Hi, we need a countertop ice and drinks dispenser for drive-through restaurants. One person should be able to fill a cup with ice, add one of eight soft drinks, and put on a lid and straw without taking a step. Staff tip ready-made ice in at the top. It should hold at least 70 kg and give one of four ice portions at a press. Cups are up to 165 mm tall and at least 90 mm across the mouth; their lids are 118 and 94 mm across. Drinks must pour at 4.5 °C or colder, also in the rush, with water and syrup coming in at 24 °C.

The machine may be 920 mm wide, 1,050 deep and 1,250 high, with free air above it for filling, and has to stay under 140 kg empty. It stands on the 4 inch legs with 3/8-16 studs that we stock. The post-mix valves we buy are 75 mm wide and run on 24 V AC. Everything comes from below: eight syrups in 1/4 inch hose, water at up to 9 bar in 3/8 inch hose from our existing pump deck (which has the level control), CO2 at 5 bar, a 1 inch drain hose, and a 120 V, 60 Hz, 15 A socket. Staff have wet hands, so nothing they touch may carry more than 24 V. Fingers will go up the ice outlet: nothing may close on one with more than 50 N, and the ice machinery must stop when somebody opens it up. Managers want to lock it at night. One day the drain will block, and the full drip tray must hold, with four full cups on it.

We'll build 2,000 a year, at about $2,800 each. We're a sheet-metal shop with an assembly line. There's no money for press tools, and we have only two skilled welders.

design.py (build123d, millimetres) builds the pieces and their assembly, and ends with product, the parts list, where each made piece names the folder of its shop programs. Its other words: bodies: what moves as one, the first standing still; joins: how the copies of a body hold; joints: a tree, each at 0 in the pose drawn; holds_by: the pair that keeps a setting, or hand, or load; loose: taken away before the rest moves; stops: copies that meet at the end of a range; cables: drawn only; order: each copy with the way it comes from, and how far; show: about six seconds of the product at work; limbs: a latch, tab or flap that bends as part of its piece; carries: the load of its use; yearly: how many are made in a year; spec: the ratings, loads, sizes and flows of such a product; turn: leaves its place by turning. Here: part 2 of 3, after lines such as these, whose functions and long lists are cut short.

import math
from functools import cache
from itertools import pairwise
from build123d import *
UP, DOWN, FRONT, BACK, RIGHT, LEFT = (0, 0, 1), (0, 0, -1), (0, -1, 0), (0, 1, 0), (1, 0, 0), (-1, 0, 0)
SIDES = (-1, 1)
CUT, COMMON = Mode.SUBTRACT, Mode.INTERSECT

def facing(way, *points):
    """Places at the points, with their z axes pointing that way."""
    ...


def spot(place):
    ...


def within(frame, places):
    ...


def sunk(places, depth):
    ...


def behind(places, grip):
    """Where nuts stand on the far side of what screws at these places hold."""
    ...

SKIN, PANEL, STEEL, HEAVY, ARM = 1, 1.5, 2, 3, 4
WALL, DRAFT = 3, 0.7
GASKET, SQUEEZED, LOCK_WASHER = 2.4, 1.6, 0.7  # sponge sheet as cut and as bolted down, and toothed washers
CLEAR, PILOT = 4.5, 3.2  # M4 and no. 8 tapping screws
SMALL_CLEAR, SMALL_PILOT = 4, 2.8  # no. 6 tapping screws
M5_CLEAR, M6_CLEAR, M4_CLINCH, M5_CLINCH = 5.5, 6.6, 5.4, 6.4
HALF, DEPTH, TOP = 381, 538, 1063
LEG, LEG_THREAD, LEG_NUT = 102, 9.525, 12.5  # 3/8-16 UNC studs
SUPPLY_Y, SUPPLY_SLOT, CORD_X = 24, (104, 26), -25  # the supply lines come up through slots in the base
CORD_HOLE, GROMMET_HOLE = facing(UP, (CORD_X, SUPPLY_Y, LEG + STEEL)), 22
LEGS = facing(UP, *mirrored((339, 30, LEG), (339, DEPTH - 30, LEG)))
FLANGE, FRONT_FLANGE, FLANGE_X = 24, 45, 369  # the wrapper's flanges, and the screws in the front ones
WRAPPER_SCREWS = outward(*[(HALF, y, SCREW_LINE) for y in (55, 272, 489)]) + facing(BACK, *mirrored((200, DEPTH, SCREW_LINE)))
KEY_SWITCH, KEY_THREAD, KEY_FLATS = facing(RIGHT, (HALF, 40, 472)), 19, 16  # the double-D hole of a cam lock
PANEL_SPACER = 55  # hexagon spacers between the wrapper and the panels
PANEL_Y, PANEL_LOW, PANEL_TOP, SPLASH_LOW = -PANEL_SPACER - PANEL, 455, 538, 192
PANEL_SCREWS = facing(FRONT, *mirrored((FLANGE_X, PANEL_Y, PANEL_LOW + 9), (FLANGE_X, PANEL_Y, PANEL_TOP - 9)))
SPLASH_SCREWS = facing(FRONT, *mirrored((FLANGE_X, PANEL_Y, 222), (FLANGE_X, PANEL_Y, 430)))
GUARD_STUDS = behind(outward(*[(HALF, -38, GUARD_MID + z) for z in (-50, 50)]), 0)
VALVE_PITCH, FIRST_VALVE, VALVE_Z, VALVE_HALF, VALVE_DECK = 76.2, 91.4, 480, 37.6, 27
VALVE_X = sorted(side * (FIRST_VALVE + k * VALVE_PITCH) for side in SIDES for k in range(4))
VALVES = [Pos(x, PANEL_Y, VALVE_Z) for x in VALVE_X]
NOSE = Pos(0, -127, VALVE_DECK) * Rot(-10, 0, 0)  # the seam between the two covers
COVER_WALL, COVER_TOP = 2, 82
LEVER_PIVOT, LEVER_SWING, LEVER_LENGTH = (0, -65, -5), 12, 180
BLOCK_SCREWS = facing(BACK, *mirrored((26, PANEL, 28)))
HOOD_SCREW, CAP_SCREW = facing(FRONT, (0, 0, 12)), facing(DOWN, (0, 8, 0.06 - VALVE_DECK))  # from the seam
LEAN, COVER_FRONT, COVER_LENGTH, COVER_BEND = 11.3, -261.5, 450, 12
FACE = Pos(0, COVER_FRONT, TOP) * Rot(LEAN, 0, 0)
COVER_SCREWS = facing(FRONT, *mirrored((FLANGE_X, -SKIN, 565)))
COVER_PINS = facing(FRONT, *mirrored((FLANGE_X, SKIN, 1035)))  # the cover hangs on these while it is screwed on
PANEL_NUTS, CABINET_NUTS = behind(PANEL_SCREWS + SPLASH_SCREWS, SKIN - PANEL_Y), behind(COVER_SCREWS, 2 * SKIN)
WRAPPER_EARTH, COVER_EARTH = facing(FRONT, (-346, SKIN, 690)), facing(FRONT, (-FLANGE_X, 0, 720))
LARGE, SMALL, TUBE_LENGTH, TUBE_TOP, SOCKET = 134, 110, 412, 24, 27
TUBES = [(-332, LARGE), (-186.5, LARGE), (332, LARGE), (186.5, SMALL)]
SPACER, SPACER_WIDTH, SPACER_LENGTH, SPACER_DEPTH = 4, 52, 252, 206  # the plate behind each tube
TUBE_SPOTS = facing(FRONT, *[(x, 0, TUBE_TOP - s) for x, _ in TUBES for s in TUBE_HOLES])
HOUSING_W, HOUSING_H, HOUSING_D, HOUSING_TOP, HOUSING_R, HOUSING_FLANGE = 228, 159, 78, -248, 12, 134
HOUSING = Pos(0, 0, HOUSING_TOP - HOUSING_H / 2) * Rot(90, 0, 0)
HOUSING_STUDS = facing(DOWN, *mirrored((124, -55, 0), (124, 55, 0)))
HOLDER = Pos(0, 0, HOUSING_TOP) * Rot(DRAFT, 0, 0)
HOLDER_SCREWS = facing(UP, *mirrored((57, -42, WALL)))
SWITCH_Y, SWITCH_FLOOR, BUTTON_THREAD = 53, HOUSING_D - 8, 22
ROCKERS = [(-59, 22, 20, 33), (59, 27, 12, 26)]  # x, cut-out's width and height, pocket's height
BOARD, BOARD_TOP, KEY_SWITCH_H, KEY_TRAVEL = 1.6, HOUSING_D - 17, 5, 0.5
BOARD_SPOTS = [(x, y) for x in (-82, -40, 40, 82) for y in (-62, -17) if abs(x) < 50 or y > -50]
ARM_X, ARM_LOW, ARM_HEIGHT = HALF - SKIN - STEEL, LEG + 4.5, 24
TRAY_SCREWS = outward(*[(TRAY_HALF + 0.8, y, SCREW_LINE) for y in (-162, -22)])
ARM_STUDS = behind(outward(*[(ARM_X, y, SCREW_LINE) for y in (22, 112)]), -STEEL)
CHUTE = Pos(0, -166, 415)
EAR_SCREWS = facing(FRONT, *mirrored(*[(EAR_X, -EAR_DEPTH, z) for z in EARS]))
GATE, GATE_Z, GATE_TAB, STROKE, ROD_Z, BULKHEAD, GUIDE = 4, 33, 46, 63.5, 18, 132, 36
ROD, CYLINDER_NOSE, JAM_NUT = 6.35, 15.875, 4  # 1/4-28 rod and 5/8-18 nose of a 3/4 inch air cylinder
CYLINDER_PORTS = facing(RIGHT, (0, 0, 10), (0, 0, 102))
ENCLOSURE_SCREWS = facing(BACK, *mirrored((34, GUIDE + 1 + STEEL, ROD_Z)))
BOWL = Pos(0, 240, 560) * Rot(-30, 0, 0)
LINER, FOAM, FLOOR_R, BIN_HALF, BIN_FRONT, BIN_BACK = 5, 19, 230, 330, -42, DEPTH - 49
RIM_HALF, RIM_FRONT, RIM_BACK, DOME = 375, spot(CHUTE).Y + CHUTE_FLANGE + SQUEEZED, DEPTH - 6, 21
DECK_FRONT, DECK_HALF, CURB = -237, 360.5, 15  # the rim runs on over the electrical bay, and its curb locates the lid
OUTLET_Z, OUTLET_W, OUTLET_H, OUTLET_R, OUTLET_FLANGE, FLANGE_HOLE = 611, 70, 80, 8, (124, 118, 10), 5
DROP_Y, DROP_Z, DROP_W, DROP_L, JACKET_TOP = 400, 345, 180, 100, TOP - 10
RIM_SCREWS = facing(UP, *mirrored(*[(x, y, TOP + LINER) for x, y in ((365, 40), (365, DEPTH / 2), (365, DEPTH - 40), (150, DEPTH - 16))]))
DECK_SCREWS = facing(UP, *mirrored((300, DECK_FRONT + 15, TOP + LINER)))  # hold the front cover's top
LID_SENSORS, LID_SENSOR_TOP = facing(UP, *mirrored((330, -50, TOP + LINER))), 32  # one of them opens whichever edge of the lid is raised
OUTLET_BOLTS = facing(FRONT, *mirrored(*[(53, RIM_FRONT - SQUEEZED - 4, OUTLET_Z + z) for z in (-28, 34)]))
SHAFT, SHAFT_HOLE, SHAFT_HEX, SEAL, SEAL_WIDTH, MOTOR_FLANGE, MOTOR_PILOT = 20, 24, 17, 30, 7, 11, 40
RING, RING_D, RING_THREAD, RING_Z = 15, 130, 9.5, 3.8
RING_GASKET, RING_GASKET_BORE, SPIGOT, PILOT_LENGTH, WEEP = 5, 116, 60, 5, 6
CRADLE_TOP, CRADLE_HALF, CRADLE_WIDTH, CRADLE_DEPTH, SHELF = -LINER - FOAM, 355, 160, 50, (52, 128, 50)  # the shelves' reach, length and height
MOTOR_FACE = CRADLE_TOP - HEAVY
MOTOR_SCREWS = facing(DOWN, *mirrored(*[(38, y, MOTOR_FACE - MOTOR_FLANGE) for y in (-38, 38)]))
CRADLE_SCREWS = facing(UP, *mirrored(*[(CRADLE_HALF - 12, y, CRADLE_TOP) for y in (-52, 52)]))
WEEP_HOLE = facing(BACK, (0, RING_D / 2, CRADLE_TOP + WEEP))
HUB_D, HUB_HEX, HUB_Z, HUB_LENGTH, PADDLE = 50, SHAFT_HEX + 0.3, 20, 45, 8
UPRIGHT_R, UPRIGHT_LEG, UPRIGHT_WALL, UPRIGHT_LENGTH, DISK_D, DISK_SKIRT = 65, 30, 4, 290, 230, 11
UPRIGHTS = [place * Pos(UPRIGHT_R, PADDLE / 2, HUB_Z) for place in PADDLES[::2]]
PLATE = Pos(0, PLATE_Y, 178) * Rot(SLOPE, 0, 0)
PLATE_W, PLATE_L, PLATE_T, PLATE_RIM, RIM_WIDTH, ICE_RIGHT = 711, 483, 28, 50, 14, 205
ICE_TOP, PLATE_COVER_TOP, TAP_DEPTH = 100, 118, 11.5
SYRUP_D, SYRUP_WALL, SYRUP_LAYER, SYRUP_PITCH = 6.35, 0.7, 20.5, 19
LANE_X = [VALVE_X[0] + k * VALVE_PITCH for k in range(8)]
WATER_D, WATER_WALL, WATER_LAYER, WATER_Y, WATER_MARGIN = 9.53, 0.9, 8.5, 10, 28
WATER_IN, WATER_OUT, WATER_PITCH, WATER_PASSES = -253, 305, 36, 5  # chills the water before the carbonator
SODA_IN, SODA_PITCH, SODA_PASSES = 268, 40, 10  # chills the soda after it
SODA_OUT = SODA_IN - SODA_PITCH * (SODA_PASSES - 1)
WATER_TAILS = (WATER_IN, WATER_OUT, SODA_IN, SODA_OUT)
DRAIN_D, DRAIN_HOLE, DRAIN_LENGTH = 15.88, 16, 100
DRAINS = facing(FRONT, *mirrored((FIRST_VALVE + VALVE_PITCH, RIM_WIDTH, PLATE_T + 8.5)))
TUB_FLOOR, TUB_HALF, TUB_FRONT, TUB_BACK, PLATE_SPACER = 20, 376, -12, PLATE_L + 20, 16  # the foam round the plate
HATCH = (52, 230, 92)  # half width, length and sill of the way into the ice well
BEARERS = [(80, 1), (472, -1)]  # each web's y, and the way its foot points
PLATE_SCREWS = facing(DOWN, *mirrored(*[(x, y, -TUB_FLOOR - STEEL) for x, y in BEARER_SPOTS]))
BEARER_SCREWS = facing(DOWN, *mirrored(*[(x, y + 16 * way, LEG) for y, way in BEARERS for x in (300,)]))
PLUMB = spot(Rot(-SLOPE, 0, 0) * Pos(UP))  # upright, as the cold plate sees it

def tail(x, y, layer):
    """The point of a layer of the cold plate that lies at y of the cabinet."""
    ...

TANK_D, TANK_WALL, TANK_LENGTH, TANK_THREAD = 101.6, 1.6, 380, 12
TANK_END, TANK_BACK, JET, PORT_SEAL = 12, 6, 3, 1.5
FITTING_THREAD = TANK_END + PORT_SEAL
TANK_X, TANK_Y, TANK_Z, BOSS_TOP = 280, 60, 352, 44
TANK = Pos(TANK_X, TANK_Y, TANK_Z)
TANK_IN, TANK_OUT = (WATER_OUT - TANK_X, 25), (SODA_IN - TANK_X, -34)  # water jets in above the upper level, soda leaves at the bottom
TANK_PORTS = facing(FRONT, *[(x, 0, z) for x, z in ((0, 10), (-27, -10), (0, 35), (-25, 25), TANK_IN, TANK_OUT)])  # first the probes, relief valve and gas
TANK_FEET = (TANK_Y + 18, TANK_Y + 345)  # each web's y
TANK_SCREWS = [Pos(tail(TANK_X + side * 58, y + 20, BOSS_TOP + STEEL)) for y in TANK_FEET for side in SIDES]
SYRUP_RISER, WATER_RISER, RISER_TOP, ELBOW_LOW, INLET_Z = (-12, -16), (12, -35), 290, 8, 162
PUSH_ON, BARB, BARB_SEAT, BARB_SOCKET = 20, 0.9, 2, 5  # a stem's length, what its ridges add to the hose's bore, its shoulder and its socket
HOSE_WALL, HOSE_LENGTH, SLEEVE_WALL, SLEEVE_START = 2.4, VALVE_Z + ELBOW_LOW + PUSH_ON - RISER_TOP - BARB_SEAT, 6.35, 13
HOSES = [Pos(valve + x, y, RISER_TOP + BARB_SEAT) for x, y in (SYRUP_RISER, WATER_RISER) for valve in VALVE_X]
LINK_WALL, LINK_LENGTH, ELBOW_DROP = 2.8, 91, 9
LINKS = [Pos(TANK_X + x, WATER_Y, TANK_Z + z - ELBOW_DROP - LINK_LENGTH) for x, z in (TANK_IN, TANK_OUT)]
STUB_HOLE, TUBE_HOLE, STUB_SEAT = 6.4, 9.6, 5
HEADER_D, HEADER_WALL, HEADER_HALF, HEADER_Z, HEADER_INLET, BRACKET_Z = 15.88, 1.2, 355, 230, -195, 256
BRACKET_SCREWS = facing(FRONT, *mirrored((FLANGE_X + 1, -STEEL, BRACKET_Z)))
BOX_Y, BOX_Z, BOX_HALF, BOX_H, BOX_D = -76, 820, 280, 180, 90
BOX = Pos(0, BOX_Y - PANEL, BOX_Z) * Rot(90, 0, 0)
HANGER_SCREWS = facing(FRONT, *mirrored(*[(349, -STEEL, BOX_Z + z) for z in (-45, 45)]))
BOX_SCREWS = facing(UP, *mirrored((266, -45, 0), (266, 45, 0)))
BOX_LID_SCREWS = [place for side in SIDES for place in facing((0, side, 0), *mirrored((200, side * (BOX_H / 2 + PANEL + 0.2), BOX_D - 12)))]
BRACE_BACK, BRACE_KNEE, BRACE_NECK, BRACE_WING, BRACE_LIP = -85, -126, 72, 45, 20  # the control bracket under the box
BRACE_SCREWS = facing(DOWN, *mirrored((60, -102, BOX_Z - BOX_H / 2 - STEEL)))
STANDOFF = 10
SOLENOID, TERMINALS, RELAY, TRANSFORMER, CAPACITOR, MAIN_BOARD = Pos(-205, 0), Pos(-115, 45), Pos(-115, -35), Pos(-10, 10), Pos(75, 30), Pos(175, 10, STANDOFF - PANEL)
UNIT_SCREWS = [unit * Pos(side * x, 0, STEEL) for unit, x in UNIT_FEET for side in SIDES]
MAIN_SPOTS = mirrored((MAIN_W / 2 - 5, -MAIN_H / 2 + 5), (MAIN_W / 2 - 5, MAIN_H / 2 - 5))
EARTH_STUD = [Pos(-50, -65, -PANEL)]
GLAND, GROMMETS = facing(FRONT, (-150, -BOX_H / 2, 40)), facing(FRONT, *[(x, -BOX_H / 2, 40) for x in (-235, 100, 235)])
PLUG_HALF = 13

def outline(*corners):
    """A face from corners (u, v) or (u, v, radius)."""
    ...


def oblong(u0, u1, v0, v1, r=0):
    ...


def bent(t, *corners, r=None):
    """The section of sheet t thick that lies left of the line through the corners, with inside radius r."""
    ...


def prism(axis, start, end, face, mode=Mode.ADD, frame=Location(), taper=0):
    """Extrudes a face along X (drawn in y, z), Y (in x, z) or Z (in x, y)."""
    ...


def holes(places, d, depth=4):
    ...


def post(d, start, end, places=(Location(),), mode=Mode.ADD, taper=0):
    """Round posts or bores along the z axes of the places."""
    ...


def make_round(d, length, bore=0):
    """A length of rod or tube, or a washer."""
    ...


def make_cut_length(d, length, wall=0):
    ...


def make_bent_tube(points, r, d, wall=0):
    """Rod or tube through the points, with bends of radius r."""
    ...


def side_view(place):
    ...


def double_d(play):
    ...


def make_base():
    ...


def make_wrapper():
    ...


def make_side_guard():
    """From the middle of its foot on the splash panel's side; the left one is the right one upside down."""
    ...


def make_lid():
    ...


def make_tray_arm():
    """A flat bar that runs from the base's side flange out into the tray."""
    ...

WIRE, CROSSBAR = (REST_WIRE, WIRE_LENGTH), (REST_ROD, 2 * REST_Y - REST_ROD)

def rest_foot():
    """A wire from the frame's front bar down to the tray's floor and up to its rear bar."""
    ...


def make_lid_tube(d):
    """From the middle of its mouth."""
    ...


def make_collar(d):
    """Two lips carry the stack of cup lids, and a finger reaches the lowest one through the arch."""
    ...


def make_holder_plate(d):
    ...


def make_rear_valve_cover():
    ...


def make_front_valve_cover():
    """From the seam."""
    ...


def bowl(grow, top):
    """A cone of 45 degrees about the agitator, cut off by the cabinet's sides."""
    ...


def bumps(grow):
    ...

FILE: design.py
def rim_corners(inset=0):
    """The plan of the rim and its deck, which follows the inside of the lid."""
    half = [(DECK_HALF - inset, DECK_FRONT + inset, 33 - inset), (RIM_HALF - inset, -60, 400 - inset), (RIM_HALF - inset, RIM_BACK - inset, 15 - inset)]
    return half + [(-x, y, r) for x, y, r in half[::-1]]

@cache
def hopper_envelope(inset=0):
    """The closed body that leaves the mould, with a waste dome over the rim, the outlet and the drop to the cold plate; with an inset, the room in it."""
    grow, flange, (w, h, r) = LINER - inset, RIM_FRONT + LINER, OUTLET_FLANGE
    with BuildPart() as body:
        add(bowl(grow, TOP + inset))
        bumps(grow)
        prism("Z", DROP_Z - DOME + inset, DROP_Z + 200, oblong(inset - DROP_W / 2, DROP_W / 2 - inset, DROP_Y - DROP_L / 2 + inset, DROP_Y + DROP_L / 2 - inset, 25 - inset))
        fillet(body.edges(Select.NEW), 6 + inset)
        with BuildLine() as duct:
            FilletPolyline((0, flange - inset, OUTLET_Z), (0, flange + 35, OUTLET_Z), (0, flange + 165, OUTLET_Z + 130), radius=60)
        with BuildSketch(Plane(duct.wire() @ 0, RIGHT, FRONT)):
            RectangleRounded(OUTLET_W + 2 * grow, OUTLET_H + 2 * grow, OUTLET_R + grow)
        sweep(path=duct.wire())
        fillet(body.edges(Select.NEW), 6 + inset)
        prism("Z", TOP + inset, TOP + DOME + grow, outline(*rim_corners(inset)))
        fillet(body.faces().filter_by(Plane.XY).sort_by(Axis.Z)[-2].inner_wires().edges(), 6 + inset)
        prism("Y", flange - inset, RIM_FRONT - DOME + inset, oblong(inset - w / 2, w / 2 - inset, OUTLET_Z - h / 2 + inset, OUTLET_Z + h / 2 - inset, r - inset))
        fillet(body.faces().filter_by(Plane.XZ).filter_by(lambda f: f.inner_wires()).sort_by(Axis.Y)[0].inner_wires().edges(), 4 + inset)
    return body.part


FLOOR_HOLES = [Pos(spot(screw).X, spot(screw).Y) for screw in MOTOR_SCREWS]


def make_hopper():
    with BuildPart() as hopper:
        add(hopper_envelope())
        add(hopper_envelope(LINER), mode=CUT)
        prism("X", -HALF, HALF, outline((RIM_FRONT, DROP_Z), (DEPTH, DROP_Z), (DEPTH, TOP + CURB), (COVER_FRONT, TOP + CURB), (COVER_FRONT, 800), (RIM_FRONT, 800)), COMMON)
        holes(RIM_SCREWS + DECK_SCREWS + OUTLET_BOLTS, FLANGE_HOLE, LINER + 7)
        holes(within(BOWL, FLOOR_HOLES), M6_CLEAR, 10)
        holes([BOWL], SPIGOT + 1, 10)
        holes(LID_SENSORS, 8.5, 12)
    return hopper.part


def jacket_core():
    """The bowl, with room round the outlet's duct, the drop, the motor's spacer and its weep hole."""
    duct = Pos(0, RIM_FRONT + LINER + 35, OUTLET_Z) * Rot(-45, 0, 0)
    with BuildPart() as core:
        add(bowl(LINER, JACKET_TOP))
        bumps(LINER)
        for frame, start, end, wide, long in [(duct, -20, 184, OUTLET_W + 24, OUTLET_H + 32), (Pos(0, DROP_Y, DROP_Z), 0, 200, DROP_W + 16, DROP_L + 24), (BOWL * Pos(0, RING_D / 2), -60, 0, 16, 50)]:
            prism("Z", start, end, oblong(-wide / 2, wide / 2, -long / 2, long / 2), frame=frame)
        post(RING_D + 2, -60, 0, [BOWL])
    return core.part


def jacket_outside():
    return bowl(LINER + FOAM, JACKET_TOP)


def make_hopper_jacket(side):
    with BuildPart() as jacket:
        add(jacket_outside())
        add(jacket_core(), mode=CUT)
        split(bisect_by=Plane.YZ, keep=Keep.TOP if side > 0 else Keep.BOTTOM)
    return jacket.part


def make_motor_ring():
    """Carries the shaft seal, and clamps the gasket on the hopper's floor. Its threads are blind, so that no meltwater gets past."""
    threads = behind(FLOOR_HOLES, 0)
    with BuildPart() as ring:
        add(make_round(RING_D, RING, SEAL))
        holes(threads, 6, RING_THREAD)
        holes(threads, 5, RING_THREAD + 2)
    return ring.part


def make_shaft_gasket():
    return make_round(RING_D, RING_GASKET, RING_GASKET_BORE)


def make_motor_spacer():
    """Keeps the cold from the cradle, centres the seal on the motor and limits the gasket's squeeze. What passes the seal runs out at its weep hole."""
    with BuildPart() as spacer:
        add(make_turned((RING_D, CRADLE_TOP, -LINER), (SPIGOT, -LINER, RING_Z), (SEAL - 0.1, RING_Z, RING_Z + PILOT_LENGTH)))
        chamfer(spacer.edges().sort_by(Axis.Z)[-1], 0.5)
        post(SHAFT_HOLE, CRADLE_TOP, RING, mode=CUT)
        post(MOTOR_PILOT, CRADLE_TOP, CRADLE_TOP + PILOT_LENGTH, mode=CUT)
        holes(FLOOR_HOLES, M6_CLEAR, -CRADLE_TOP)
        holes(WEEP_HOLE, WEEP, RING_D / 2 - 5)
    return spacer.part


def make_cradle():
    """A channel across the cabinet that carries the gearmotor and the middle of the hopper's floor."""
    y, low = CRADLE_WIDTH / 2, CRADLE_TOP - CRADLE_DEPTH
    with BuildPart() as cradle:
        prism("X", -CRADLE_HALF, CRADLE_HALF, bent(HEAVY, (y, low), (y, CRADLE_TOP), (-y, CRADLE_TOP), (-y, low)))
        for side in SIDES:  # the flanges pass the shelves on the way down
            prism("Y", -y, y, oblong(side * (CRADLE_HALF - 35), side * HALF, low - 10, CRADLE_TOP - 22, 5), CUT)
        with BuildSketch(Plane.XY.offset(CRADLE_TOP)):
            Circle(MOTOR_PILOT / 2 + 0.5)
            with Locations(*[Pos(spot(screw).X, spot(screw).Y) for screw in CRADLE_SCREWS]):
                SlotOverall(12, M5_CLEAR, rotation=90)
        extrude(amount=-HEAVY, mode=CUT)
        holes(FLOOR_HOLES, M6_CLEAR, -MOTOR_FACE)
    return cradle.part


def make_cradle_shelf():
    (reach, length, height), x = SHELF, HALF - SKIN
    with BuildPart() as shelf:
        prism("Y", -length / 2, length / 2, bent(HEAVY, (x, MOTOR_FACE - height), (x, MOTOR_FACE), (x - reach, MOTOR_FACE), r=1.25 * HEAVY))
        holes(sunk(CRADLE_SCREWS[1::2], HEAVY), M5_CLINCH)
    return shelf.part


def make_hub():
    with BuildPart() as hub:
        post(HUB_D, 0, HUB_LENGTH)
        chamfer(hub.edges().filter_by(GeomType.CIRCLE), 1)
        with BuildSketch():
            RegularPolygon(HUB_HEX / 2, 6, major_radius=False)
        extrude(amount=HUB_LENGTH, mode=CUT)
    return hub.part


def make_paddle():
    low, high = HUB_Z + 2, HUB_Z + HUB_LENGTH - 2
    with BuildPart() as paddle:
        tip = [(226, 7, 12), (250, 32, 8), (210, 110, 8), (184, 98, 8), (190, 42, 15)]
        prism("Y", -PADDLE / 2, PADDLE / 2, outline((HUB_D / 2, low), (72, low, 5), (82, 7, 5), *tip, (108, 42, 20), (88, high, 12), (HUB_D / 2, high)))
    return paddle.part


def make_upright():
    with BuildPart() as upright:
        prism("Z", 0, UPRIGHT_LENGTH, outline((0, 0), (UPRIGHT_LEG, 0), (UPRIGHT_LEG, UPRIGHT_WALL), (UPRIGHT_WALL, UPRIGHT_WALL), (UPRIGHT_WALL, UPRIGHT_LEG), (0, UPRIGHT_LEG)))
    return upright.part


def make_disk():
    """Keeps the weight of the ice off the paddles' roots, and turns with the uprights."""
    with BuildPart() as disk:
        with BuildSketch(Plane.XZ):
            add(bent(WALL, (4.5, 0), (DISK_D / 2 - WALL, 0), (DISK_D / 2 - WALL + 1, -DISK_SKIRT)))
        revolve()
        for place in UPRIGHTS:
            prism("Z", 0, WALL, oblong(-1, UPRIGHT_LEG + 1, -1, UPRIGHT_LEG + 1, 1), CUT, Pos(0, 0, -spot(place).Z) * place)
    return disk.part


# Cold plate, carbonator and drink lines
def risen(point, z):
    """The point plumb above another, at z of the cabinet."""
    return point + PLUMB * (z - spot(PLATE * Pos(point)).Z)


def passes(x, pitch, count, layer, front, back):
    """The corners of a serpentine that starts at the front."""
    return [(x + k * pitch, y, layer) for k in range(count) for y in (front, back)[:: (-1) ** k]]


def syrup_coil(bank):
    """The coil of a left (0) or right (1) valve, from the middle of its lane."""
    x, y = 1.5 * SYRUP_PITCH, SYRUP_RISER[1]
    inlet, outlet = tail(x, SUPPLY_Y, SYRUP_LAYER), tail(-x, y, SYRUP_LAYER)
    riser = tail(VALVE_X[-bank] - LANE_X[-bank] + SYRUP_RISER[0], y, SYRUP_LAYER)
    snake = passes(x, -SYRUP_PITCH, 4, SYRUP_LAYER, 16, PLATE_L - 16)[1:-1]
    return [risen(inlet, INLET_Z), inlet, *snake, outlet, risen(outlet, 218), risen(riser, 252), risen(riser, RISER_TOP)], SYRUP_PITCH / 2, SYRUP_D, SYRUP_WALL

def water_coil():
    inlet, outlet, back = tail(WATER_IN, SUPPLY_Y, WATER_LAYER), tail(WATER_OUT, WATER_Y, WATER_LAYER), PLATE_L - WATER_MARGIN
    snake = [*passes(WATER_IN, WATER_PITCH, WATER_PASSES, WATER_LAYER, WATER_MARGIN, back)[1:], (WATER_OUT, back, WATER_LAYER)]
    return [risen(inlet, INLET_Z - 12), inlet, *snake, outlet, risen(outlet, spot(LINKS[0]).Z - BARB_SEAT)], WATER_PITCH / 2, WATER_D, WATER_WALL


def soda_coil():
    """It ends in a springy loop over the manifold."""
    inlet, outlet, header = (tail(x, y, WATER_LAYER) for x, y in ((SODA_IN, WATER_Y), (SODA_OUT, WATER_Y), (HEADER_INLET, WATER_RISER[1])))
    snake = passes(SODA_IN, -SODA_PITCH, SODA_PASSES, WATER_LAYER, WATER_MARGIN, PLATE_L - WATER_MARGIN - 16)[1:-1]
    loop = [risen(outlet, RISER_TOP - 14), risen(header, RISER_TOP - 14), risen(header, HEADER_Z + STUB_SEAT)]
    return [risen(inlet, spot(LINKS[1]).Z - BARB_SEAT), inlet, *snake, outlet, *loop], SODA_PITCH / 2, WATER_D, WATER_WALL


def make_coils(sizes=4):
    """The eight syrup coils, the water coil and the soda coil: hollow with their four sizes, or as the room that they take with three."""
    syrup = [make_bent_tube(*syrup_coil(bank)[:sizes]) for bank in (0, 1)]
    return [*(lane * syrup[k // 4] for k, lane in enumerate(LANES)), make_bent_tube(*water_coil()[:sizes]), make_bent_tube(*soda_coil()[:sizes])]


LANES = [Pos(x, 0, 0) for x in LANE_X]
STUBS = [Pos(x + WATER_RISER[0], WATER_RISER[1], HEADER_Z + STUB_SEAT) for x in VALVE_X]
SYRUP_INLETS = [facing(DOWN, (x + 1.5 * SYRUP_PITCH, SUPPLY_Y, INLET_Z))[0] for x in LANE_X]
WATER_INLET = facing(DOWN, (WATER_IN, SUPPLY_Y, INLET_Z - 12))
# Sawn tubes, hoses and sleeves: diameter, length, wall
DRAIN_PIPE, TANK_SHELL = (DRAIN_D, DRAIN_LENGTH, WATER_WALL), (TANK_D, TANK_LENGTH, TANK_WALL)
STUB = (SYRUP_D, RISER_TOP - HEADER_Z - STUB_SEAT, SYRUP_WALL)
DRINK_HOSE, TANK_HOSE = (SYRUP_D + 2 * HOSE_WALL, HOSE_LENGTH, HOSE_WALL), (WATER_D + 2 * LINK_WALL, LINK_LENGTH, LINK_WALL)
DRINK_SLEEVE, TANK_SLEEVE = (DRINK_HOSE[0] + 2 * SLEEVE_WALL, 144, SLEEVE_WALL), (TANK_HOSE[0] + 2 * SLEEVE_WALL, LINK_LENGTH - 2 * SLEEVE_START, SLEEVE_WALL)


@cache
def plate_casting():
    """The cold plate's outside: a slab with a rim round the ice, and bosses for the carbonator."""
    slab = oblong(-PLATE_W / 2, PLATE_W / 2, 0, PLATE_L, 10)
    with BuildPart() as plate:
        prism("Z", SYRUP_LAYER, 0, slab, taper=2)
        prism("Z", SYRUP_LAYER, PLATE_T, slab, taper=2)
        prism("Z", SYRUP_LAYER, PLATE_RIM, oblong(-PLATE_W / 2, ICE_RIGHT, 0, PLATE_L, 10), taper=2)
        prism("Z", PLATE_RIM, PLATE_T, oblong(RIM_WIDTH - PLATE_W / 2, ICE_RIGHT - RIM_WIDTH, RIM_WIDTH, PLATE_L - RIM_WIDTH, 20), CUT, taper=3)
        post(18, PLATE_T - BOSS_TOP - STEEL, -STEEL, TANK_SCREWS, taper=3)
        for x in WATER_TAILS:  # the die parts lower where the water tubes leave it
            prism("X", x - 9, x + 9, outline((2, 1), (-3, WATER_LAYER), (2, PLATE_T - 1)))
    return plate.part


PLATE_THREADS = sunk(PLATE_SCREWS, STEEL + TUB_FLOOR) + sunk(TANK_SCREWS, STEEL)


def make_cold_plate():
    with BuildPart() as plate:
        add(plate_casting())
        add(make_coils(3), mode=CUT)
        holes(DRAINS, DRAIN_HOLE, RIM_WIDTH + 4)
        holes(PLATE_THREADS, 5, TAP_DEPTH)
        holes(PLATE_THREADS, 4.2, TAP_DEPTH + 3)
    return plate.part


def make_bearer(y, way):
    """A Z section under the cold plate: way is where its foot points."""
    top = [side_view(PLATE * Pos(tail(0, y - way * reach, -TUB_FLOOR))) for reach in (0, 26)]
    corners = [top[1], top[0], (y, LEG + STEEL), (y + way * 28, LEG + STEEL)]
    with BuildPart() as bearer:
        shift = [(0, -STEEL / PLUMB.Z)] * 2 + [(0, 0)] * 2
        prism("X", 5 - PLATE_W / 2, PLATE_W / 2 - 5, bent(STEEL, *[(u + du, v + dv) for (u, v), (du, dv) in zip(corners, shift)][::way]))
        holes(within(PLATE, PLATE_SCREWS), M5_CLEAR)
        holes(BEARER_SCREWS, PILOT, 6)
    return bearer.part


def tub_room():
    """The cold plate's place in its foam, with a slot for each tube; the slots are stopped with insulating tape"""
    tubes = [(lane + side * 1.5 * SYRUP_PITCH, SYRUP_D + 1, SYRUP_LAYER - SYRUP_D) for lane in LANE_X for side in SIDES]
    tubes += [(x, 19, 0) for x in WATER_TAILS] + [(spot(drain).X, DRAIN_HOLE + 1, PLATE_T) for drain in DRAINS]
    with BuildPart() as room:
        prism("Z", 0, PLATE_RIM, oblong(-PLATE_W / 2, PLATE_W / 2, 0, PLATE_L, 10), taper=-1)
        for x, wide, low in tubes:
            prism("Z", low, PLATE_RIM, oblong(x - wide / 2, x + wide / 2, TUB_FRONT - 5, 5))
        post(PLATE_SPACER + 0.5, -STEEL, -STEEL - TUB_FLOOR, PLATE_SCREWS)
    return room.part


def make_plate_insulation():
    """A tub of foam under and round the cold plate."""
    with BuildPart() as tub:
        floor = oblong(2 - TUB_HALF, TUB_HALF - 2, TUB_FRONT + 2, TUB_BACK - 12, 8)
        loft([Pos(0, 0, -TUB_FLOOR) * floor, Pos(0, 0, PLATE_RIM) * oblong(-TUB_HALF, TUB_HALF, TUB_FRONT, TUB_BACK, 10)], ruled=True)
        add(tub_room(), mode=CUT)
    return tub.part


def plate_cover_room():
    with BuildPart() as room:
        prism("Z", PLATE_RIM, ICE_TOP, oblong(RIM_WIDTH + 4 - PLATE_W / 2, ICE_RIGHT - RIM_WIDTH - 4, RIM_WIDTH + 4, PLATE_L - RIM_WIDTH - 4, 20), taper=2)
    return room.part


ROOF_FRONT = Plane(tail(0, SUPPLY_Y + 4, PLATE_RIM), z_dir=(0, PLUMB.Z, -PLUMB.Y))


@cache
def plate_roof():
    """Foam over the ice well, with an arm that runs across in front of the carbonator."""
    drop, front = spot(PLATE.inverse() * Pos(0, DROP_Y, DROP_Z + 8)).Y, [tail(0, SUPPLY_Y + 4, z) for z in (PLATE_RIM, PLATE_COVER_TOP)]
    arm = [tail(0, TANK_Y - 0.5, z) for z in (PLATE_COVER_TOP, PLATE_RIM)]
    with BuildPart() as roof:
        prism("Z", PLATE_RIM, PLATE_COVER_TOP, oblong(-TUB_HALF, ICE_RIGHT, -30, TUB_BACK, 10), taper=2)
        prism("X", 0, TUB_HALF, outline(*[(p.Y, p.Z) for p in front + arm]))
        split(bisect_by=ROOF_FRONT)
        add(plate_cover_room(), mode=CUT)
        prism("Z", ICE_TOP, PLATE_COVER_TOP, oblong(-DROP_W / 2 - 1, DROP_W / 2 + 1, drop - DROP_L / 2 - 3, drop + DROP_L / 2 + 3, 24), CUT, taper=-2)
    return roof.part


def hatch(mode):
    half, length, sill = HATCH
    return prism("Z", sill, PLATE_COVER_TOP, oblong(-half, half, -30, length, 10), mode, taper=-20)


def make_plate_cover():
    with BuildPart() as cover:
        add(plate_roof())
        hatch(CUT)
    return cover.part


def make_access_cover():
    """Slides out between the hoses, so that the ice well and its drains can be cleaned and the gearmotor can be drawn."""
    with BuildPart() as cover:
        add(plate_roof())
        hatch(COMMON)
    return cover.part


TUB_TOP = Plane(TANK.inverse() * PLATE * Pos(0, 0, PLATE_RIM))


def tank_room():
    r, low = TANK_D / 2, -150
    with BuildPart() as room:
        prism("Y", 16, 455, outline((-69, low), (69, low), (67.5, -55), (55, r + 3, 50), (-55, r + 3, 50), (-67.5, -55)))
        prism("Y", -10, 16, outline((-r - 1, low), (r + 1, low), (r, r, r - 1), (-r, r, r - 1)))
    return room.part


def make_tank_cover():
    """A hood that stands on the plate's foam and leaves only the carbonator's ports free."""
    left, right, top = ICE_RIGHT - TANK_X, TUB_HALF - TANK_X, TANK_D / 2 + FOAM
    with BuildPart() as cover:
        prism("Y", 0, DEPTH - 4 - TANK_Y, outline((left, -150), (right, -150), (right - 8, top, 70), (left + 2, top, 65)))
        split(bisect_by=TUB_TOP)
        add(tank_room(), mode=CUT)
    return cover.part


def make_tank_end(thickness):
    with BuildPart() as end:
        post(TANK_D - 2 * TANK_WALL - 0.4, 0, thickness, facing(BACK, (0, 0, 0)))
    return end.part


def make_ported_end():
    with BuildPart() as end:
        add(make_tank_end(TANK_END))
        holes(TANK_PORTS, TANK_THREAD, TANK_END)
    return end.part


def make_tank_foot(y):
    """An upright saddle whose base lies on two of the cold plate's bosses."""
    knee, toe = (side_view(PLATE * Pos(tail(0, y + reach, BOSS_TOP))) for reach in (0, 30))
    with BuildPart() as foot:
        prism("X", TANK_X - 66, TANK_X + 66, bent(STEEL, (y, TANK_Z - 5), knee, toe))
        prism("Y", 0, TANK_LENGTH, outline((-66, -150), (66, -150), (66, -55), (57, 0), (-57, 0), (-66, -55)), COMMON, TANK)
        post(TANK_D, 0, TANK_LENGTH, [TANK * Rot(-90, 0, 0)], CUT)
        holes(within(PLATE, TANK_SCREWS), M5_CLEAR)
    return foot.part


MANIFOLD = Pos(0, WATER_RISER[1], HEADER_Z)
MANIFOLD_PORTS = [*within(MANIFOLD.inverse(), STUBS), Pos(HEADER_INLET, 0, STUB_SEAT)]


def make_manifold():
    with BuildPart() as manifold:
        add(facing(RIGHT, (-HEADER_HALF, 0, 0))[0] * make_cut_length(HEADER_D, 2 * HEADER_HALF, HEADER_WALL))
        post(STUB_HOLE, -3, 5, MANIFOLD_PORTS[:-1], CUT)
        post(TUBE_HOLE, -3, 5, MANIFOLD_PORTS[-1:], CUT)
    return manifold.part


def make_manifold_bracket():
    """Its web also closes the manifold's end."""
    x, reach = HEADER_HALF, BRACKET_Z - HEADER_Z + 13
    with BuildPart() as bracket:
        prism("X", x, x + STEEL, oblong(WATER_RISER[1] - 13, -6, -reach, reach, 3))
        prism("Z", -12, 12, bent(STEEL, (x + 23, 0), (x, 0), (x, -20)))
        with BuildSketch(Plane.XZ):
            with Locations((spot(BRACKET_SCREWS[1]).X, 0)):
                SlotOverall(10, CLEAR, rotation=90)
        extrude(amount=STEEL, mode=CUT)
    return bracket.part


# Electrical box
def make_electrical_box():
    x, y = BOX_HALF, BOX_H / 2
    with BuildPart() as box:
        prism("Y", 4 - y, y - 4, bent(PANEL, (-x, BOX_D), (-x, -PANEL), (x, -PANEL), (x, BOX_D)))
        prism("X", 4 - x, x - 4, bent(PANEL, (-y, BOX_D), (-y, -PANEL), (y, -PANEL), (y, BOX_D)))
        holes(BOX_SCREWS, CLEAR)
        holes(UNIT_SCREWS + BOX_LID_SCREWS + within(BOX.inverse(), BRACE_SCREWS), PILOT)
        holes([MAIN_BOARD * Pos(*xy, -STANDOFF) for xy in MAIN_SPOTS], 4.2)
        holes(EARTH_STUD, 4)
        holes([CAPACITOR], 8.5)
        holes(GLAND, 16.3)
        holes(GROMMETS, GROMMET_HOLE)
    return box.part


def make_box_lid():
    y = BOX_H / 2 + PANEL + 0.2
    with BuildPart() as lid:
        prism("X", -BOX_HALF, BOX_HALF, bent(PANEL, (y, BOX_D - 22), (y, BOX_D + 3), (-y, BOX_D + 3), (-y, BOX_D - 22)))
        holes(BOX_LID_SCREWS, CLEAR)
        with BuildSketch(Plane.XY.offset(BOX_D)):  # vents, low and high
            with GridLocations(20, 120, 14, 2):
                SlotOverall(28, 4, rotation=90)
        extrude(amount=3, mode=CUT)
    return lid.part


def make_box_hanger():
    web = HALF - FRONT_FLANGE - 2
    with BuildPart() as hanger:
        prism("Z", -60, 60, bent(STEEL, (web + 23, 0), (web, 0), (web, BOX_Y + STEEL), (BOX_HALF - 26, BOX_Y + STEEL)))
        holes(within(Pos(0, 0, -BOX_Z), HANGER_SCREWS[1::2]), CLEAR)
        holes(within(Pos(0, 0, -BOX_Z) * BOX, BOX_SCREWS[1::2]), PILOT)
    return hanger.part


def make_control_bracket():
    """Takes the push on the keys from the control housing's flanges to the electrical box. It is set against them in its slots."""
    low = BOX_Z - BOX_H / 2
    level = spot(FACE.inverse() * Pos(0, BRACE_KNEE, low)).Z
    lip = [side_view(FACE * Pos(0, SKIN + WALL, level - drop)) for drop in (0, BRACE_LIP)]
    with BuildPart() as bracket:
        prism("X", -HOUSING_FLANGE, HOUSING_FLANGE, bent(STEEL, (BRACE_BACK, low), (BRACE_KNEE, low), *lip))
        for side in SIDES:  # room for the motor's leads and the cord
            prism("Z", level - BRACE_LIP, level, oblong(side * BRACE_NECK, side * BOX_HALF, BRACE_WING, BOX_H, 5), CUT, FACE)
        with BuildSketch(Plane.XY.offset(low)):
            with Locations(*[(spot(screw).X, spot(screw).Y) for screw in BRACE_SCREWS]):
                SlotOverall(10, CLEAR, rotation=90)
        extrude(amount=-STEEL, mode=CUT)
    return bracket.part


# Bought parts
def make_turned(*steps):
    """A round part from steps (diameter, from z, to z)."""
    with BuildPart() as part:
        for step in steps:
            post(*step)
    return part.part


def make_screw(d, length, head, height):
    with BuildPart() as screw:
        add(make_turned((d, -length, 0), (head, 0, height)))
        fillet(screw.edges().sort_by(Axis.Z)[-1], 0.6 * height)
    return screw.part


def make_nut(d, flats, height):
    with BuildPart() as nut:
        with BuildSketch():
            RegularPolygon(flats / 2, 6, major_radius=False)
            Circle(d / 2, mode=CUT)
        extrude(amount=height)
    return nut.part


def make_clinch_nut(d, shank, body, height=2, grip=0.9):
    with BuildPart() as nut:
        add(make_turned((shank, -grip, 0), (body, 0, height)))
        post(d, -grip, height, mode=CUT)
    return nut.part


def make_spacer():
    with BuildPart() as spacer:
        add(make_nut(1, 8, PANEL_SPACER))
        post(5, -8, PANEL_SPACER)
        post(5, PANEL_SPACER - 12, PANEL_SPACER, mode=CUT)
    return spacer.part


def make_leg():
    with BuildPart() as leg:
        with BuildSketch(Plane.XZ):
            add(outline((0, 0), (25, 0), (19, 12 - LEG, 3), (17, 11 - LEG), (17, 4 - LEG), (26, 3 - LEG), (26, -LEG), (0, -LEG)))
        revolve()
        post(LEG_THREAD, 0, 14)
    return leg.part


def make_key_switch():
    with BuildPart() as switch:
        prism("Z", -16, 0, double_d(0))
        post(KEY_FLATS - 1, -38, -16)
        post(26, 0, 5, taper=35)
        post(13, 5, 6)
        prism("Z", 0, 6, oblong(-4, 4, -1, 1), CUT)
    return switch.part


def make_rocker(wide, high):
    w, h = wide / 2 - 0.1, high / 2 - 0.1
    with BuildPart() as rocker:
        prism("Z", 0, 1.5, oblong(-w - 2, w + 2, -h - 2, h + 2, 1))
        prism("Z", -20, 0, oblong(-w, w, -h, h))
        prism("Y", 2 - h, h - 2, outline((2 - w, 1.5), (w - 2, 1.5), (w - 2, 6.5), (0, 3.5), (2 - w, 3)))
        prism("Y", -3, 3, outline((-w - 0.7, -WALL), (w + 0.7, -WALL), (w, -10), (-w, -10)))  # panel clips
    return rocker.part


def make_button():
    with BuildPart() as button:
        add(make_turned((BUTTON_THREAD, -14, 0), (20, -42, -14), (29, 0, 6)))
        post(23, 4, 6, mode=CUT)
        post(20, 4, 7)
    return button.part


def make_stem(d, bore):
    """A barbed stem for a hose of bore d, from its shoulder."""
    step = PUSH_ON / 4
    ridges = [corner for k in (1, 2, 3) for corner in ((d / 2, k * step), ((d + BARB) / 2, k * step))]
    with BuildPart() as stem:
        with BuildSketch(Plane.XZ):
            add(outline((bore / 2, 0), (d / 2, 0), *ridges, (d / 2 - 0.3, PUSH_ON), (bore / 2, PUSH_ON)))
        revolve()
    return stem.part


def make_barb(d, wall):
    """A stem with a socket that is welded on a tube, from the tube's end."""
    with BuildPart() as barb:
        post(d + 2.4, -BARB_SOCKET, BARB_SEAT)
        post(d + 0.1, -BARB_SOCKET, 0, mode=CUT)
        post(d - 2 * wall, 0, BARB_SEAT, mode=CUT)
        add(Pos(0, 0, BARB_SEAT) * make_stem(d, d - 2 * wall))
    return barb.part


def make_manifold_sleeve():
    """Slit along its top, where the stubs come through."""
    half = HEADER_HALF - 5
    with BuildPart() as sleeve:
        add(facing(RIGHT, (-half, 0, 0))[0] * make_cut_length(HEADER_D + 2 * SLEEVE_WALL, 2 * half, SLEEVE_WALL))
        prism("Z", 0, 20, oblong(-half, half, -WATER_D / 2, WATER_D / 2), CUT)
    return sleeve.part

def make_valve():
    """A post-mix valve on its mounting block, with the barbed elbows for syrup and water."""
    pivot = Pos(LEVER_PIVOT)
    with BuildPart() as valve:
        prism("Y", -23, 0, oblong(-33, 33, -2, 58, 3))
        prism("Z", 2, VALVE_DECK, oblong(0.1 - VALVE_HALF, VALVE_HALF - 0.1, -124, -23, 3))
        prism("Z", VALVE_DECK, 56, oblong(-29, 29, -104, -23, 3))
        post(24, 56, 92, [Pos(x, -72) for x in (-14, 14)])  # solenoids
        prism("X", -14, 14, oblong(COVER_WALL, 16, COVER_WALL - VALVE_DECK, 24), frame=NOSE)
        post(36, 2, -36, [Pos(0, -92)], taper=4)  # nozzle
        post(22, -36, -10, [Pos(0, -92)], CUT)
        for x in (-10.2, 6.2):
            prism("X", x, x + 4, oblong(-5, 5, -5, 8, 2), frame=pivot)
        post(4.2, -11, 11, facing(RIGHT, LEVER_PIVOT), CUT)
        for angle in (0, LEVER_SWING / 2, LEVER_SWING):
            prism("X", -6.2, 6.2, oblong(-2, 2, 0, 22), CUT, pivot * Rot(angle, 0, 0))
        for x, y in (SYRUP_RISER, WATER_RISER):
            add(make_bent_tube([(x, 0, 42), (x, y - PANEL_Y, 42), (x, y - PANEL_Y, ELBOW_LOW + PUSH_ON)], 8, SYRUP_D, SYRUP_WALL))
            add(facing(DOWN, (x, y - PANEL_Y, ELBOW_LOW + PUSH_ON))[0] * make_stem(SYRUP_D, SYRUP_D - 2 * SYRUP_WALL))
        holes(BLOCK_SCREWS, PILOT, 15)
        holes(within(NOSE, HOOD_SCREW + CAP_SCREW), SMALL_PILOT, 14)
    return valve.part


def make_lever():
    with BuildPart() as lever:
        prism("X", -6, 6, bent(4, (-2, 20), (-2, 12 - LEVER_LENGTH), (2, -LEVER_LENGTH), r=12))
        prism("Z", 14 - LEVER_LENGTH, -15, oblong(-3, 3, -2, -0.5), CUT)  # a flute between two ribs
        post(4, -10, 10, facing(RIGHT, (0, 0, 0)))
    return lever.part


def make_ear_clamp(hose):
    with BuildPart() as clamp:
        post(hose + 1.2, 0, 7)
        prism("Z", 0, 7, oblong(-2, 2, -hose / 2 - 3, 0))
        post(hose, 0, 7, mode=CUT)
    return clamp.part


def make_cylinder():
    """From the shoulder of its nose."""
    with BuildPart() as cylinder:
        add(make_turned((CYLINDER_NOSE, -14, 0), (22, 0, 112)))
        post(10, 0, 28, CYLINDER_PORTS)  # push-in elbows for 1/4 inch tube, with exhaust throttles
        post(19.1, 18, 30 + STROKE, mode=CUT)
        post(ROD + 0.1, -14, 18, mode=CUT)
    return cylinder.part


def make_gearmotor():
    face = MOTOR_FACE
    with BuildPart() as motor:
        prism("Z", face - MOTOR_FLANGE, face, oblong(-47, 47, -47, 47, 8))
        add(make_turned((MOTOR_PILOT - 0.05, face, CRADLE_TOP + PILOT_LENGTH - 0.5), (86, face - 80, face - MOTOR_FLANGE), (90, face - 210, face - 80)))
        post(SHAFT + 0.06, face - 45, 0, mode=CUT)
        post(30, face - 55.1, face - 44.9, mode=CUT)
        holes(MOTOR_SCREWS, M6_CLEAR, 13)
    return motor.part


def make_motor_shaft():
    end = HUB_Z + HUB_LENGTH - 1
    with BuildPart() as shaft:
        add(make_turned((29, MOTOR_FACE - 55, MOTOR_FACE - 45), (SHAFT, MOTOR_FACE - 45, HUB_Z)))
        with BuildSketch(Plane.XY.offset(HUB_Z)):
            RegularPolygon(SHAFT_HEX / 2, 6, major_radius=False)
        extrude(amount=end - HUB_Z)
        post(8, end - 20, end, mode=CUT)
    return shaft.part


def make_retainer():
    with BuildPart() as retainer:
        add(make_turned((8, -20, 0), (44, 0, 3)))
        prism("Y", -2.5, 2.5, outline((-21, 3), (21, 3), (19, 20, 5), (0, 12, 8), (-19, 20, 5)))
    return retainer.part


def make_fitting(inside, outside):
    """A probe or valve for the carbonator's end: steps of (diameter, length) inside the tank and outside it."""
    with BuildPart() as fitting:
        add(make_nut(4, 17, 7))
        add(make_turned((TANK_THREAD, -FITTING_THREAD, 1), (inside[0], -FITTING_THREAD - inside[1], -FITTING_THREAD), (outside[0], 1, 7 + outside[1])))
    return fitting.part


def make_elbow(body, bore):
    """A fitting for the carbonator's end, with a body of that diameter and a swivel elbow whose stem points down."""
    reach, passage = TANK_Y - PORT_SEAL - WATER_Y, WATER_D - 2 * WATER_WALL
    stem = facing(FRONT, (0, -ELBOW_DROP, reach))
    with BuildPart() as elbow:
        add(make_nut(4, 17, 7))
        add(make_turned((TANK_THREAD, -FITTING_THREAD, 1), (body, 1, reach + 7)))
        post(13, -ELBOW_DROP, 0, stem)
        add(stem[0] * make_stem(WATER_D, passage))
        post(passage, -ELBOW_DROP, 0, stem, CUT)
        post(passage, -5, reach + 4, mode=CUT)
        post(bore, -FITTING_THREAD, -5, mode=CUT)
    return elbow.part


def make_unit(feet, wide, high, deep):
    with BuildPart() as unit:
        prism("Z", 0, STEEL, oblong(-feet - 6, feet + 6, -10, 10, 3))
        prism("Z", 0, deep, oblong(-wide / 2, wide / 2, -high / 2, high / 2, 3))
        holes([Pos(side * feet, 0) for side in SIDES], CLEAR)
    return unit.part


def make_grommet(sheet):
    with BuildPart() as grommet:
        add(make_turned((GROMMET_HOLE + 4, 0, 2), (GROMMET_HOLE, -sheet, 0), (GROMMET_HOLE + 1.5, -sheet - 2, -sheet)))
        post(GROMMET_HOLE - 5, -sheet - 2, 2, mode=CUT)
    return grommet.part


def make_plug():
    """NEMA 5-15P, from its cord end."""
    with BuildPart() as plug:
        prism("Y", 0, 40, oblong(-14, 14, -PLUG_HALF, PLUG_HALF, 6))
        for x in (-6.35, 6.35):
            prism("Y", 40, 56, oblong(x - 0.75, x + 0.75, 0, 6.35))
        post(4.75, 0, 21, facing(BACK, (0, 40, -8.7)))
    return plug.part


def turned_over(x, z):
    """The places of a left and a right bracket that are one piece."""
    return [Pos(-x, 0, z) * Rot(0, 180, 0), Pos(x, 0, z)]


def clamps(hoses, length):
    return [hose * Pos(0, 0, z) for z in (5, length - 12) for hose in hoses]


CONTROLS = FACE * HOUSING
TUBE_PLACES = [FACE * Pos(x, -SPACER - d / 2, TUBE_TOP) for x, d in TUBES]
COLLAR_PLACES = [place * Pos(0, 0, SOCKET - TUBE_LENGTH) for place in TUBE_PLACES]
CYLINDER = CHUTE * Pos(0, BULKHEAD + STEEL, ROD_Z) * Rot(-90, 0, 0)
ROD_TIP = GATE_TAB - JAM_NUT - 2 - BULKHEAD - STEEL
BUTTON = [CONTROLS * Pos(0, SWITCH_Y, SWITCH_FLOOR)]
ROCKER_PLACES = [CONTROLS * Pos(x, SWITCH_Y, SWITCH_FLOOR) for x, *_ in ROCKERS]
FITTINGS = sunk(within(TANK, TANK_PORTS), -PORT_SEAL)
ELBOWS = [TANK * Pos(x, -PORT_SEAL, z) * Rot(90, 0, 0) for x, z in (TANK_IN, TANK_OUT)]
EARTH_STUDS = within(BOX, EARTH_STUD) + WRAPPER_EARTH + COVER_EARTH
EARTH_FACES = sunk(EARTH_STUDS[:1], -PANEL) + sunk(EARTH_STUDS[1:], -SKIN)
STANDOFFS = [BOX * MAIN_BOARD * Pos(*xy, -STANDOFF) for xy in MAIN_SPOTS]
AT = {  # the places of the fasteners, each of which goes in along its own axis
    "Leg": LEGS,
    "Leg nut": sunk(LEGS, -STEEL),
    "Wrapper screw": WRAPPER_SCREWS,
    "Panel nut": PANEL_NUTS,
    "Panel spacer": sunk(PANEL_SCREWS + SPLASH_SCREWS, -PANEL_Y),
    "Cabinet nut": CABINET_NUTS,
    "Shelf nut": behind(within(BOWL, CRADLE_SCREWS), 2 * HEAVY),
    "Cradle screw": within(BOWL, CRADLE_SCREWS),
    "Deck nut": behind(DECK_SCREWS, LINER + SKIN),
    "Deck screw": DECK_SCREWS,
    "Hose barb": sunk(HOSES, BARB_SEAT) + SYRUP_INLETS,
    "Water barb": sunk(LINKS, BARB_SEAT) + WATER_INLET,
    "Plate spacer": sunk(within(PLATE, PLATE_SCREWS), STEEL + TUB_FLOOR),
    "Bearer screw": BEARER_SCREWS,
    "Plate screw": within(PLATE, PLATE_SCREWS),
    "Tank screw": within(PLATE, TANK_SCREWS),
    "Port seal": within(TANK, TANK_PORTS),
    "Drain pipe": within(PLATE, DRAINS),
    "Manifold screw": BRACKET_SCREWS,
    "Guard nut": sunk(GUARD_STUDS, -PANEL),
    "Splash screw": SPLASH_SCREWS,
    "Panel screw": PANEL_SCREWS,
    "Block screw": [valve * place for valve in VALVES for place in BLOCK_SCREWS],
    "Rear cover screw": [valve * NOSE * HOOD_SCREW[0] for valve in VALVES],
    "Front cover screw": [valve * NOSE * CAP_SCREW[0] for valve in VALVES],
    "Motor washer": within(BOWL, MOTOR_SCREWS),
    "Motor screw": sunk(within(BOWL, MOTOR_SCREWS), -LOCK_WASHER),
    "Rim screw": RIM_SCREWS,
    "Sensor nut": LID_SENSORS + behind(LID_SENSORS, LINER),
    "Outlet bolt": OUTLET_BOLTS,
    "Outlet nut": behind(OUTLET_BOLTS, 4 + SQUEEZED + LINER),
    "Enclosure screw": within(CHUTE, ENCLOSURE_SCREWS),
    "Chute screw": within(CHUTE, EAR_SCREWS),
    "Hanger screw": HANGER_SCREWS,
    "Box screw": within(BOX, BOX_SCREWS),
    "Bracket screw": BRACE_SCREWS,
    "Unit screw": within(BOX, UNIT_SCREWS),
    "Main board screw": sunk(STANDOFFS, -STANDOFF - BOARD),
    "Earth washer": EARTH_FACES,
    "Earth nut": sunk(EARTH_FACES, -LOCK_WASHER),
    "Box lid screw": within(BOX, BOX_LID_SCREWS),
    "Grommet": within(BOX, GROMMETS),
    "Arm lock nut": sunk(ARM_STUDS, -STEEL - ARM),
    "Arm nut": behind(TRAY_SCREWS, spot(TRAY_SCREWS[1]).X - ARM_X + ARM),
    "Tray screw": TRAY_SCREWS,
    "Cabinet screw": COVER_SCREWS,
    "Tube nut": behind(within(FACE, TUBE_SPOTS), SKIN),
    "Tube screw": sunk(within(FACE, TUBE_SPOTS), -SPACER - WALL - 0.1),
    "Housing nut": sunk(within(CONTROLS, HOUSING_STUDS), -SKIN - WALL),
    "Holder screw": within(FACE * HOLDER, HOLDER_SCREWS),
    "Holder nut": behind(within(FACE * HOLDER, HOLDER_SCREWS), 2 * WALL),
    "Control board screw": within(CONTROLS, facing(DOWN, *[(*xy, BOARD_TOP - BOARD) for xy in BOARD_SPOTS])),
}


def placed(name, piece):
    return [place * piece for place in AT[name]]


if __name__ == "__main__":
    short_screw, sheet_screw, small_screw = make_screw(4.2, 9.5, 8, 3.5), make_screw(4.2, 13, 8, 3.5), make_screw(3.5, 13, 6.6, 2.9)
    pan_screw, m4_screw, m5_screw = make_screw(5, 10, 9.5, 3.7), make_screw(4, 12, 7.6, 2.2), make_screw(5, 12, 9.5, 2.75)
    m4_nut, m4_clinch, m5_clinch, stud = make_nut(4, 7, 5), make_clinch_nut(4, M4_CLINCH, 7.9), make_clinch_nut(5, M5_CLINCH, 8.7), make_round(4, 12)
    guard, arm, hanger, bracket, shelf = make_side_guard(), make_tray_arm(), make_box_hanger(), make_manifold_bracket(), make_cradle_shelf()
    valve, lever, hood, cap = make_valve(), make_lever(), make_rear_valve_cover(), make_front_valve_cover()
    tube, collar, spacer, paddle, upright = make_lid_tube(LARGE), make_collar(LARGE), make_holder_plate(LARGE), make_paddle(), make_upright()
    wire, crossbar, rest_leg = make_cut_length(*WIRE), make_cut_length(*CROSSBAR), make_bent_tube(*rest_foot())
    coils, stub, probe = make_coils(), make_cut_length(*STUB), make_fitting((5, 70), (10, 14))
    sleeve, link_sleeve = (Pos(0, 0, SLEEVE_START) * make_cut_length(*sizes) for sizes in (DRINK_SLEEVE, TANK_SLEEVE))
    lid_sensor, lid_magnet = make_turned((8, -18, LID_SENSOR_TOP)), make_round(12, 3)
    hose, clamp = make_cut_length(*DRINK_HOSE), make_ear_clamp(DRINK_HOSE[0])
    link, link_clamp = make_cut_length(*TANK_HOSE), make_ear_clamp(TANK_HOSE[0])
    jam_nut, standoff = make_nut(ROD, 11.1, JAM_NUT), make_round(4.2, STANDOFF, 3)
    assembly = Compound(children=[
        Location() * make_base(),  # Base-1
        *placed("Leg", make_leg()),  # Leg
        *placed("Leg nut", make_clinch_nut(LEG_THREAD, LEG_NUT - 0.2, 19, 9.5, 1.2)),  # Leg nut
        *[place * make_round(5, 15) for place in ARM_STUDS],  # Arm stud
        Location() * make_wrapper(),  # Wrapper-1
        *placed("Wrapper screw", short_screw),  # Wrapper screw
        *placed("Panel nut", m5_clinch),  # Panel nut
        *placed("Panel spacer", make_spacer()),  # Panel spacer
        *placed("Cabinet nut", m4_clinch),  # Cabinet nut
        *[place * stud for place in COVER_PINS],  # Cover pin
        *[BOWL * Rot(0, 0, angle) * shelf for angle in (180, 0)],  # Cradle shelf
        *placed("Shelf nut", m5_clinch),  # Shelf nut

        KEY_SWITCH[0] * make_key_switch(),  # Key switch-1
        behind(KEY_SWITCH, SKIN)[0] * make_nut(KEY_THREAD, 22, 4),  # Key switch nut-1
        Pos(0, 0, TOP) * make_lid(),  # Lid-1
        PLATE * make_cold_plate(),  # Cold plate-1
        *[PLATE * coil for coil in coils[:4]],  # Syrup coil
        *[PLATE * coil for coil in coils[4:8]],  # Right syrup coil
        PLATE * coils[8],  # Water coil-1
        PLATE * coils[9],  # Soda coil-1
        *placed("Hose barb", make_barb(SYRUP_D, SYRUP_WALL)),  # Hose barb
        *placed("Water barb", make_barb(WATER_D, WATER_WALL)),  # Water barb
        *placed("Drain pipe", make_cut_length(*DRAIN_PIPE)),  # Drain pipe
        Location() * make_bearer(*BEARERS[0]),  # Front bearer-1
        Location() * make_bearer(*BEARERS[1]),  # Rear bearer-1
        *placed("Plate spacer", make_round(PLATE_SPACER, TUB_FLOOR, 5.3)),  # Plate spacer
        *placed("Plate screw", make_screw(5, 30, 9.5, 2.75)),  # Plate screw
        *placed("Bearer screw", short_screw),  # Bearer screw
        PLATE * make_plate_insulation(),  # Plate insulation-1
        PLATE * make_plate_cover(),  # Plate cover-1
        PLATE * make_access_cover(),  # Access cover-1
        TANK * Rot(-90, 0, 0) * make_cut_length(*TANK_SHELL),  # Tank shell-1
        TANK * make_ported_end(),  # Tank front end-1
        TANK * Pos(0, TANK_LENGTH - TANK_BACK) * make_tank_end(TANK_BACK),  # Tank rear end-1
        Location() * make_tank_foot(TANK_FEET[0]),  # Tank foot-1
        Location() * make_tank_foot(TANK_FEET[1]),  # Tank rear foot-1
        *placed("Port seal", make_round(19, PORT_SEAL, 12.7)),  # Port seal
        *[place * probe for place in FITTINGS[:2]],  # Level probe
        FITTINGS[2] * make_fitting((9, 8), (12, 20)),  # Relief valve-1
        FITTINGS[3] * make_fitting((6, 10), (11, 28)),  # Check valve-1
        ELBOWS[0] * make_elbow(15, JET),  # Water check valve-1
        ELBOWS[1] * make_elbow(13, WATER_D - 2 * WATER_WALL),  # Outlet elbow-1
        *placed("Tank screw", m5_screw),  # Tank screw
        TANK * make_tank_cover(),  # Tank cover-1
        MANIFOLD * make_manifold(),  # Manifold-1
        *[place * stub for place in STUBS],  # Manifold stub
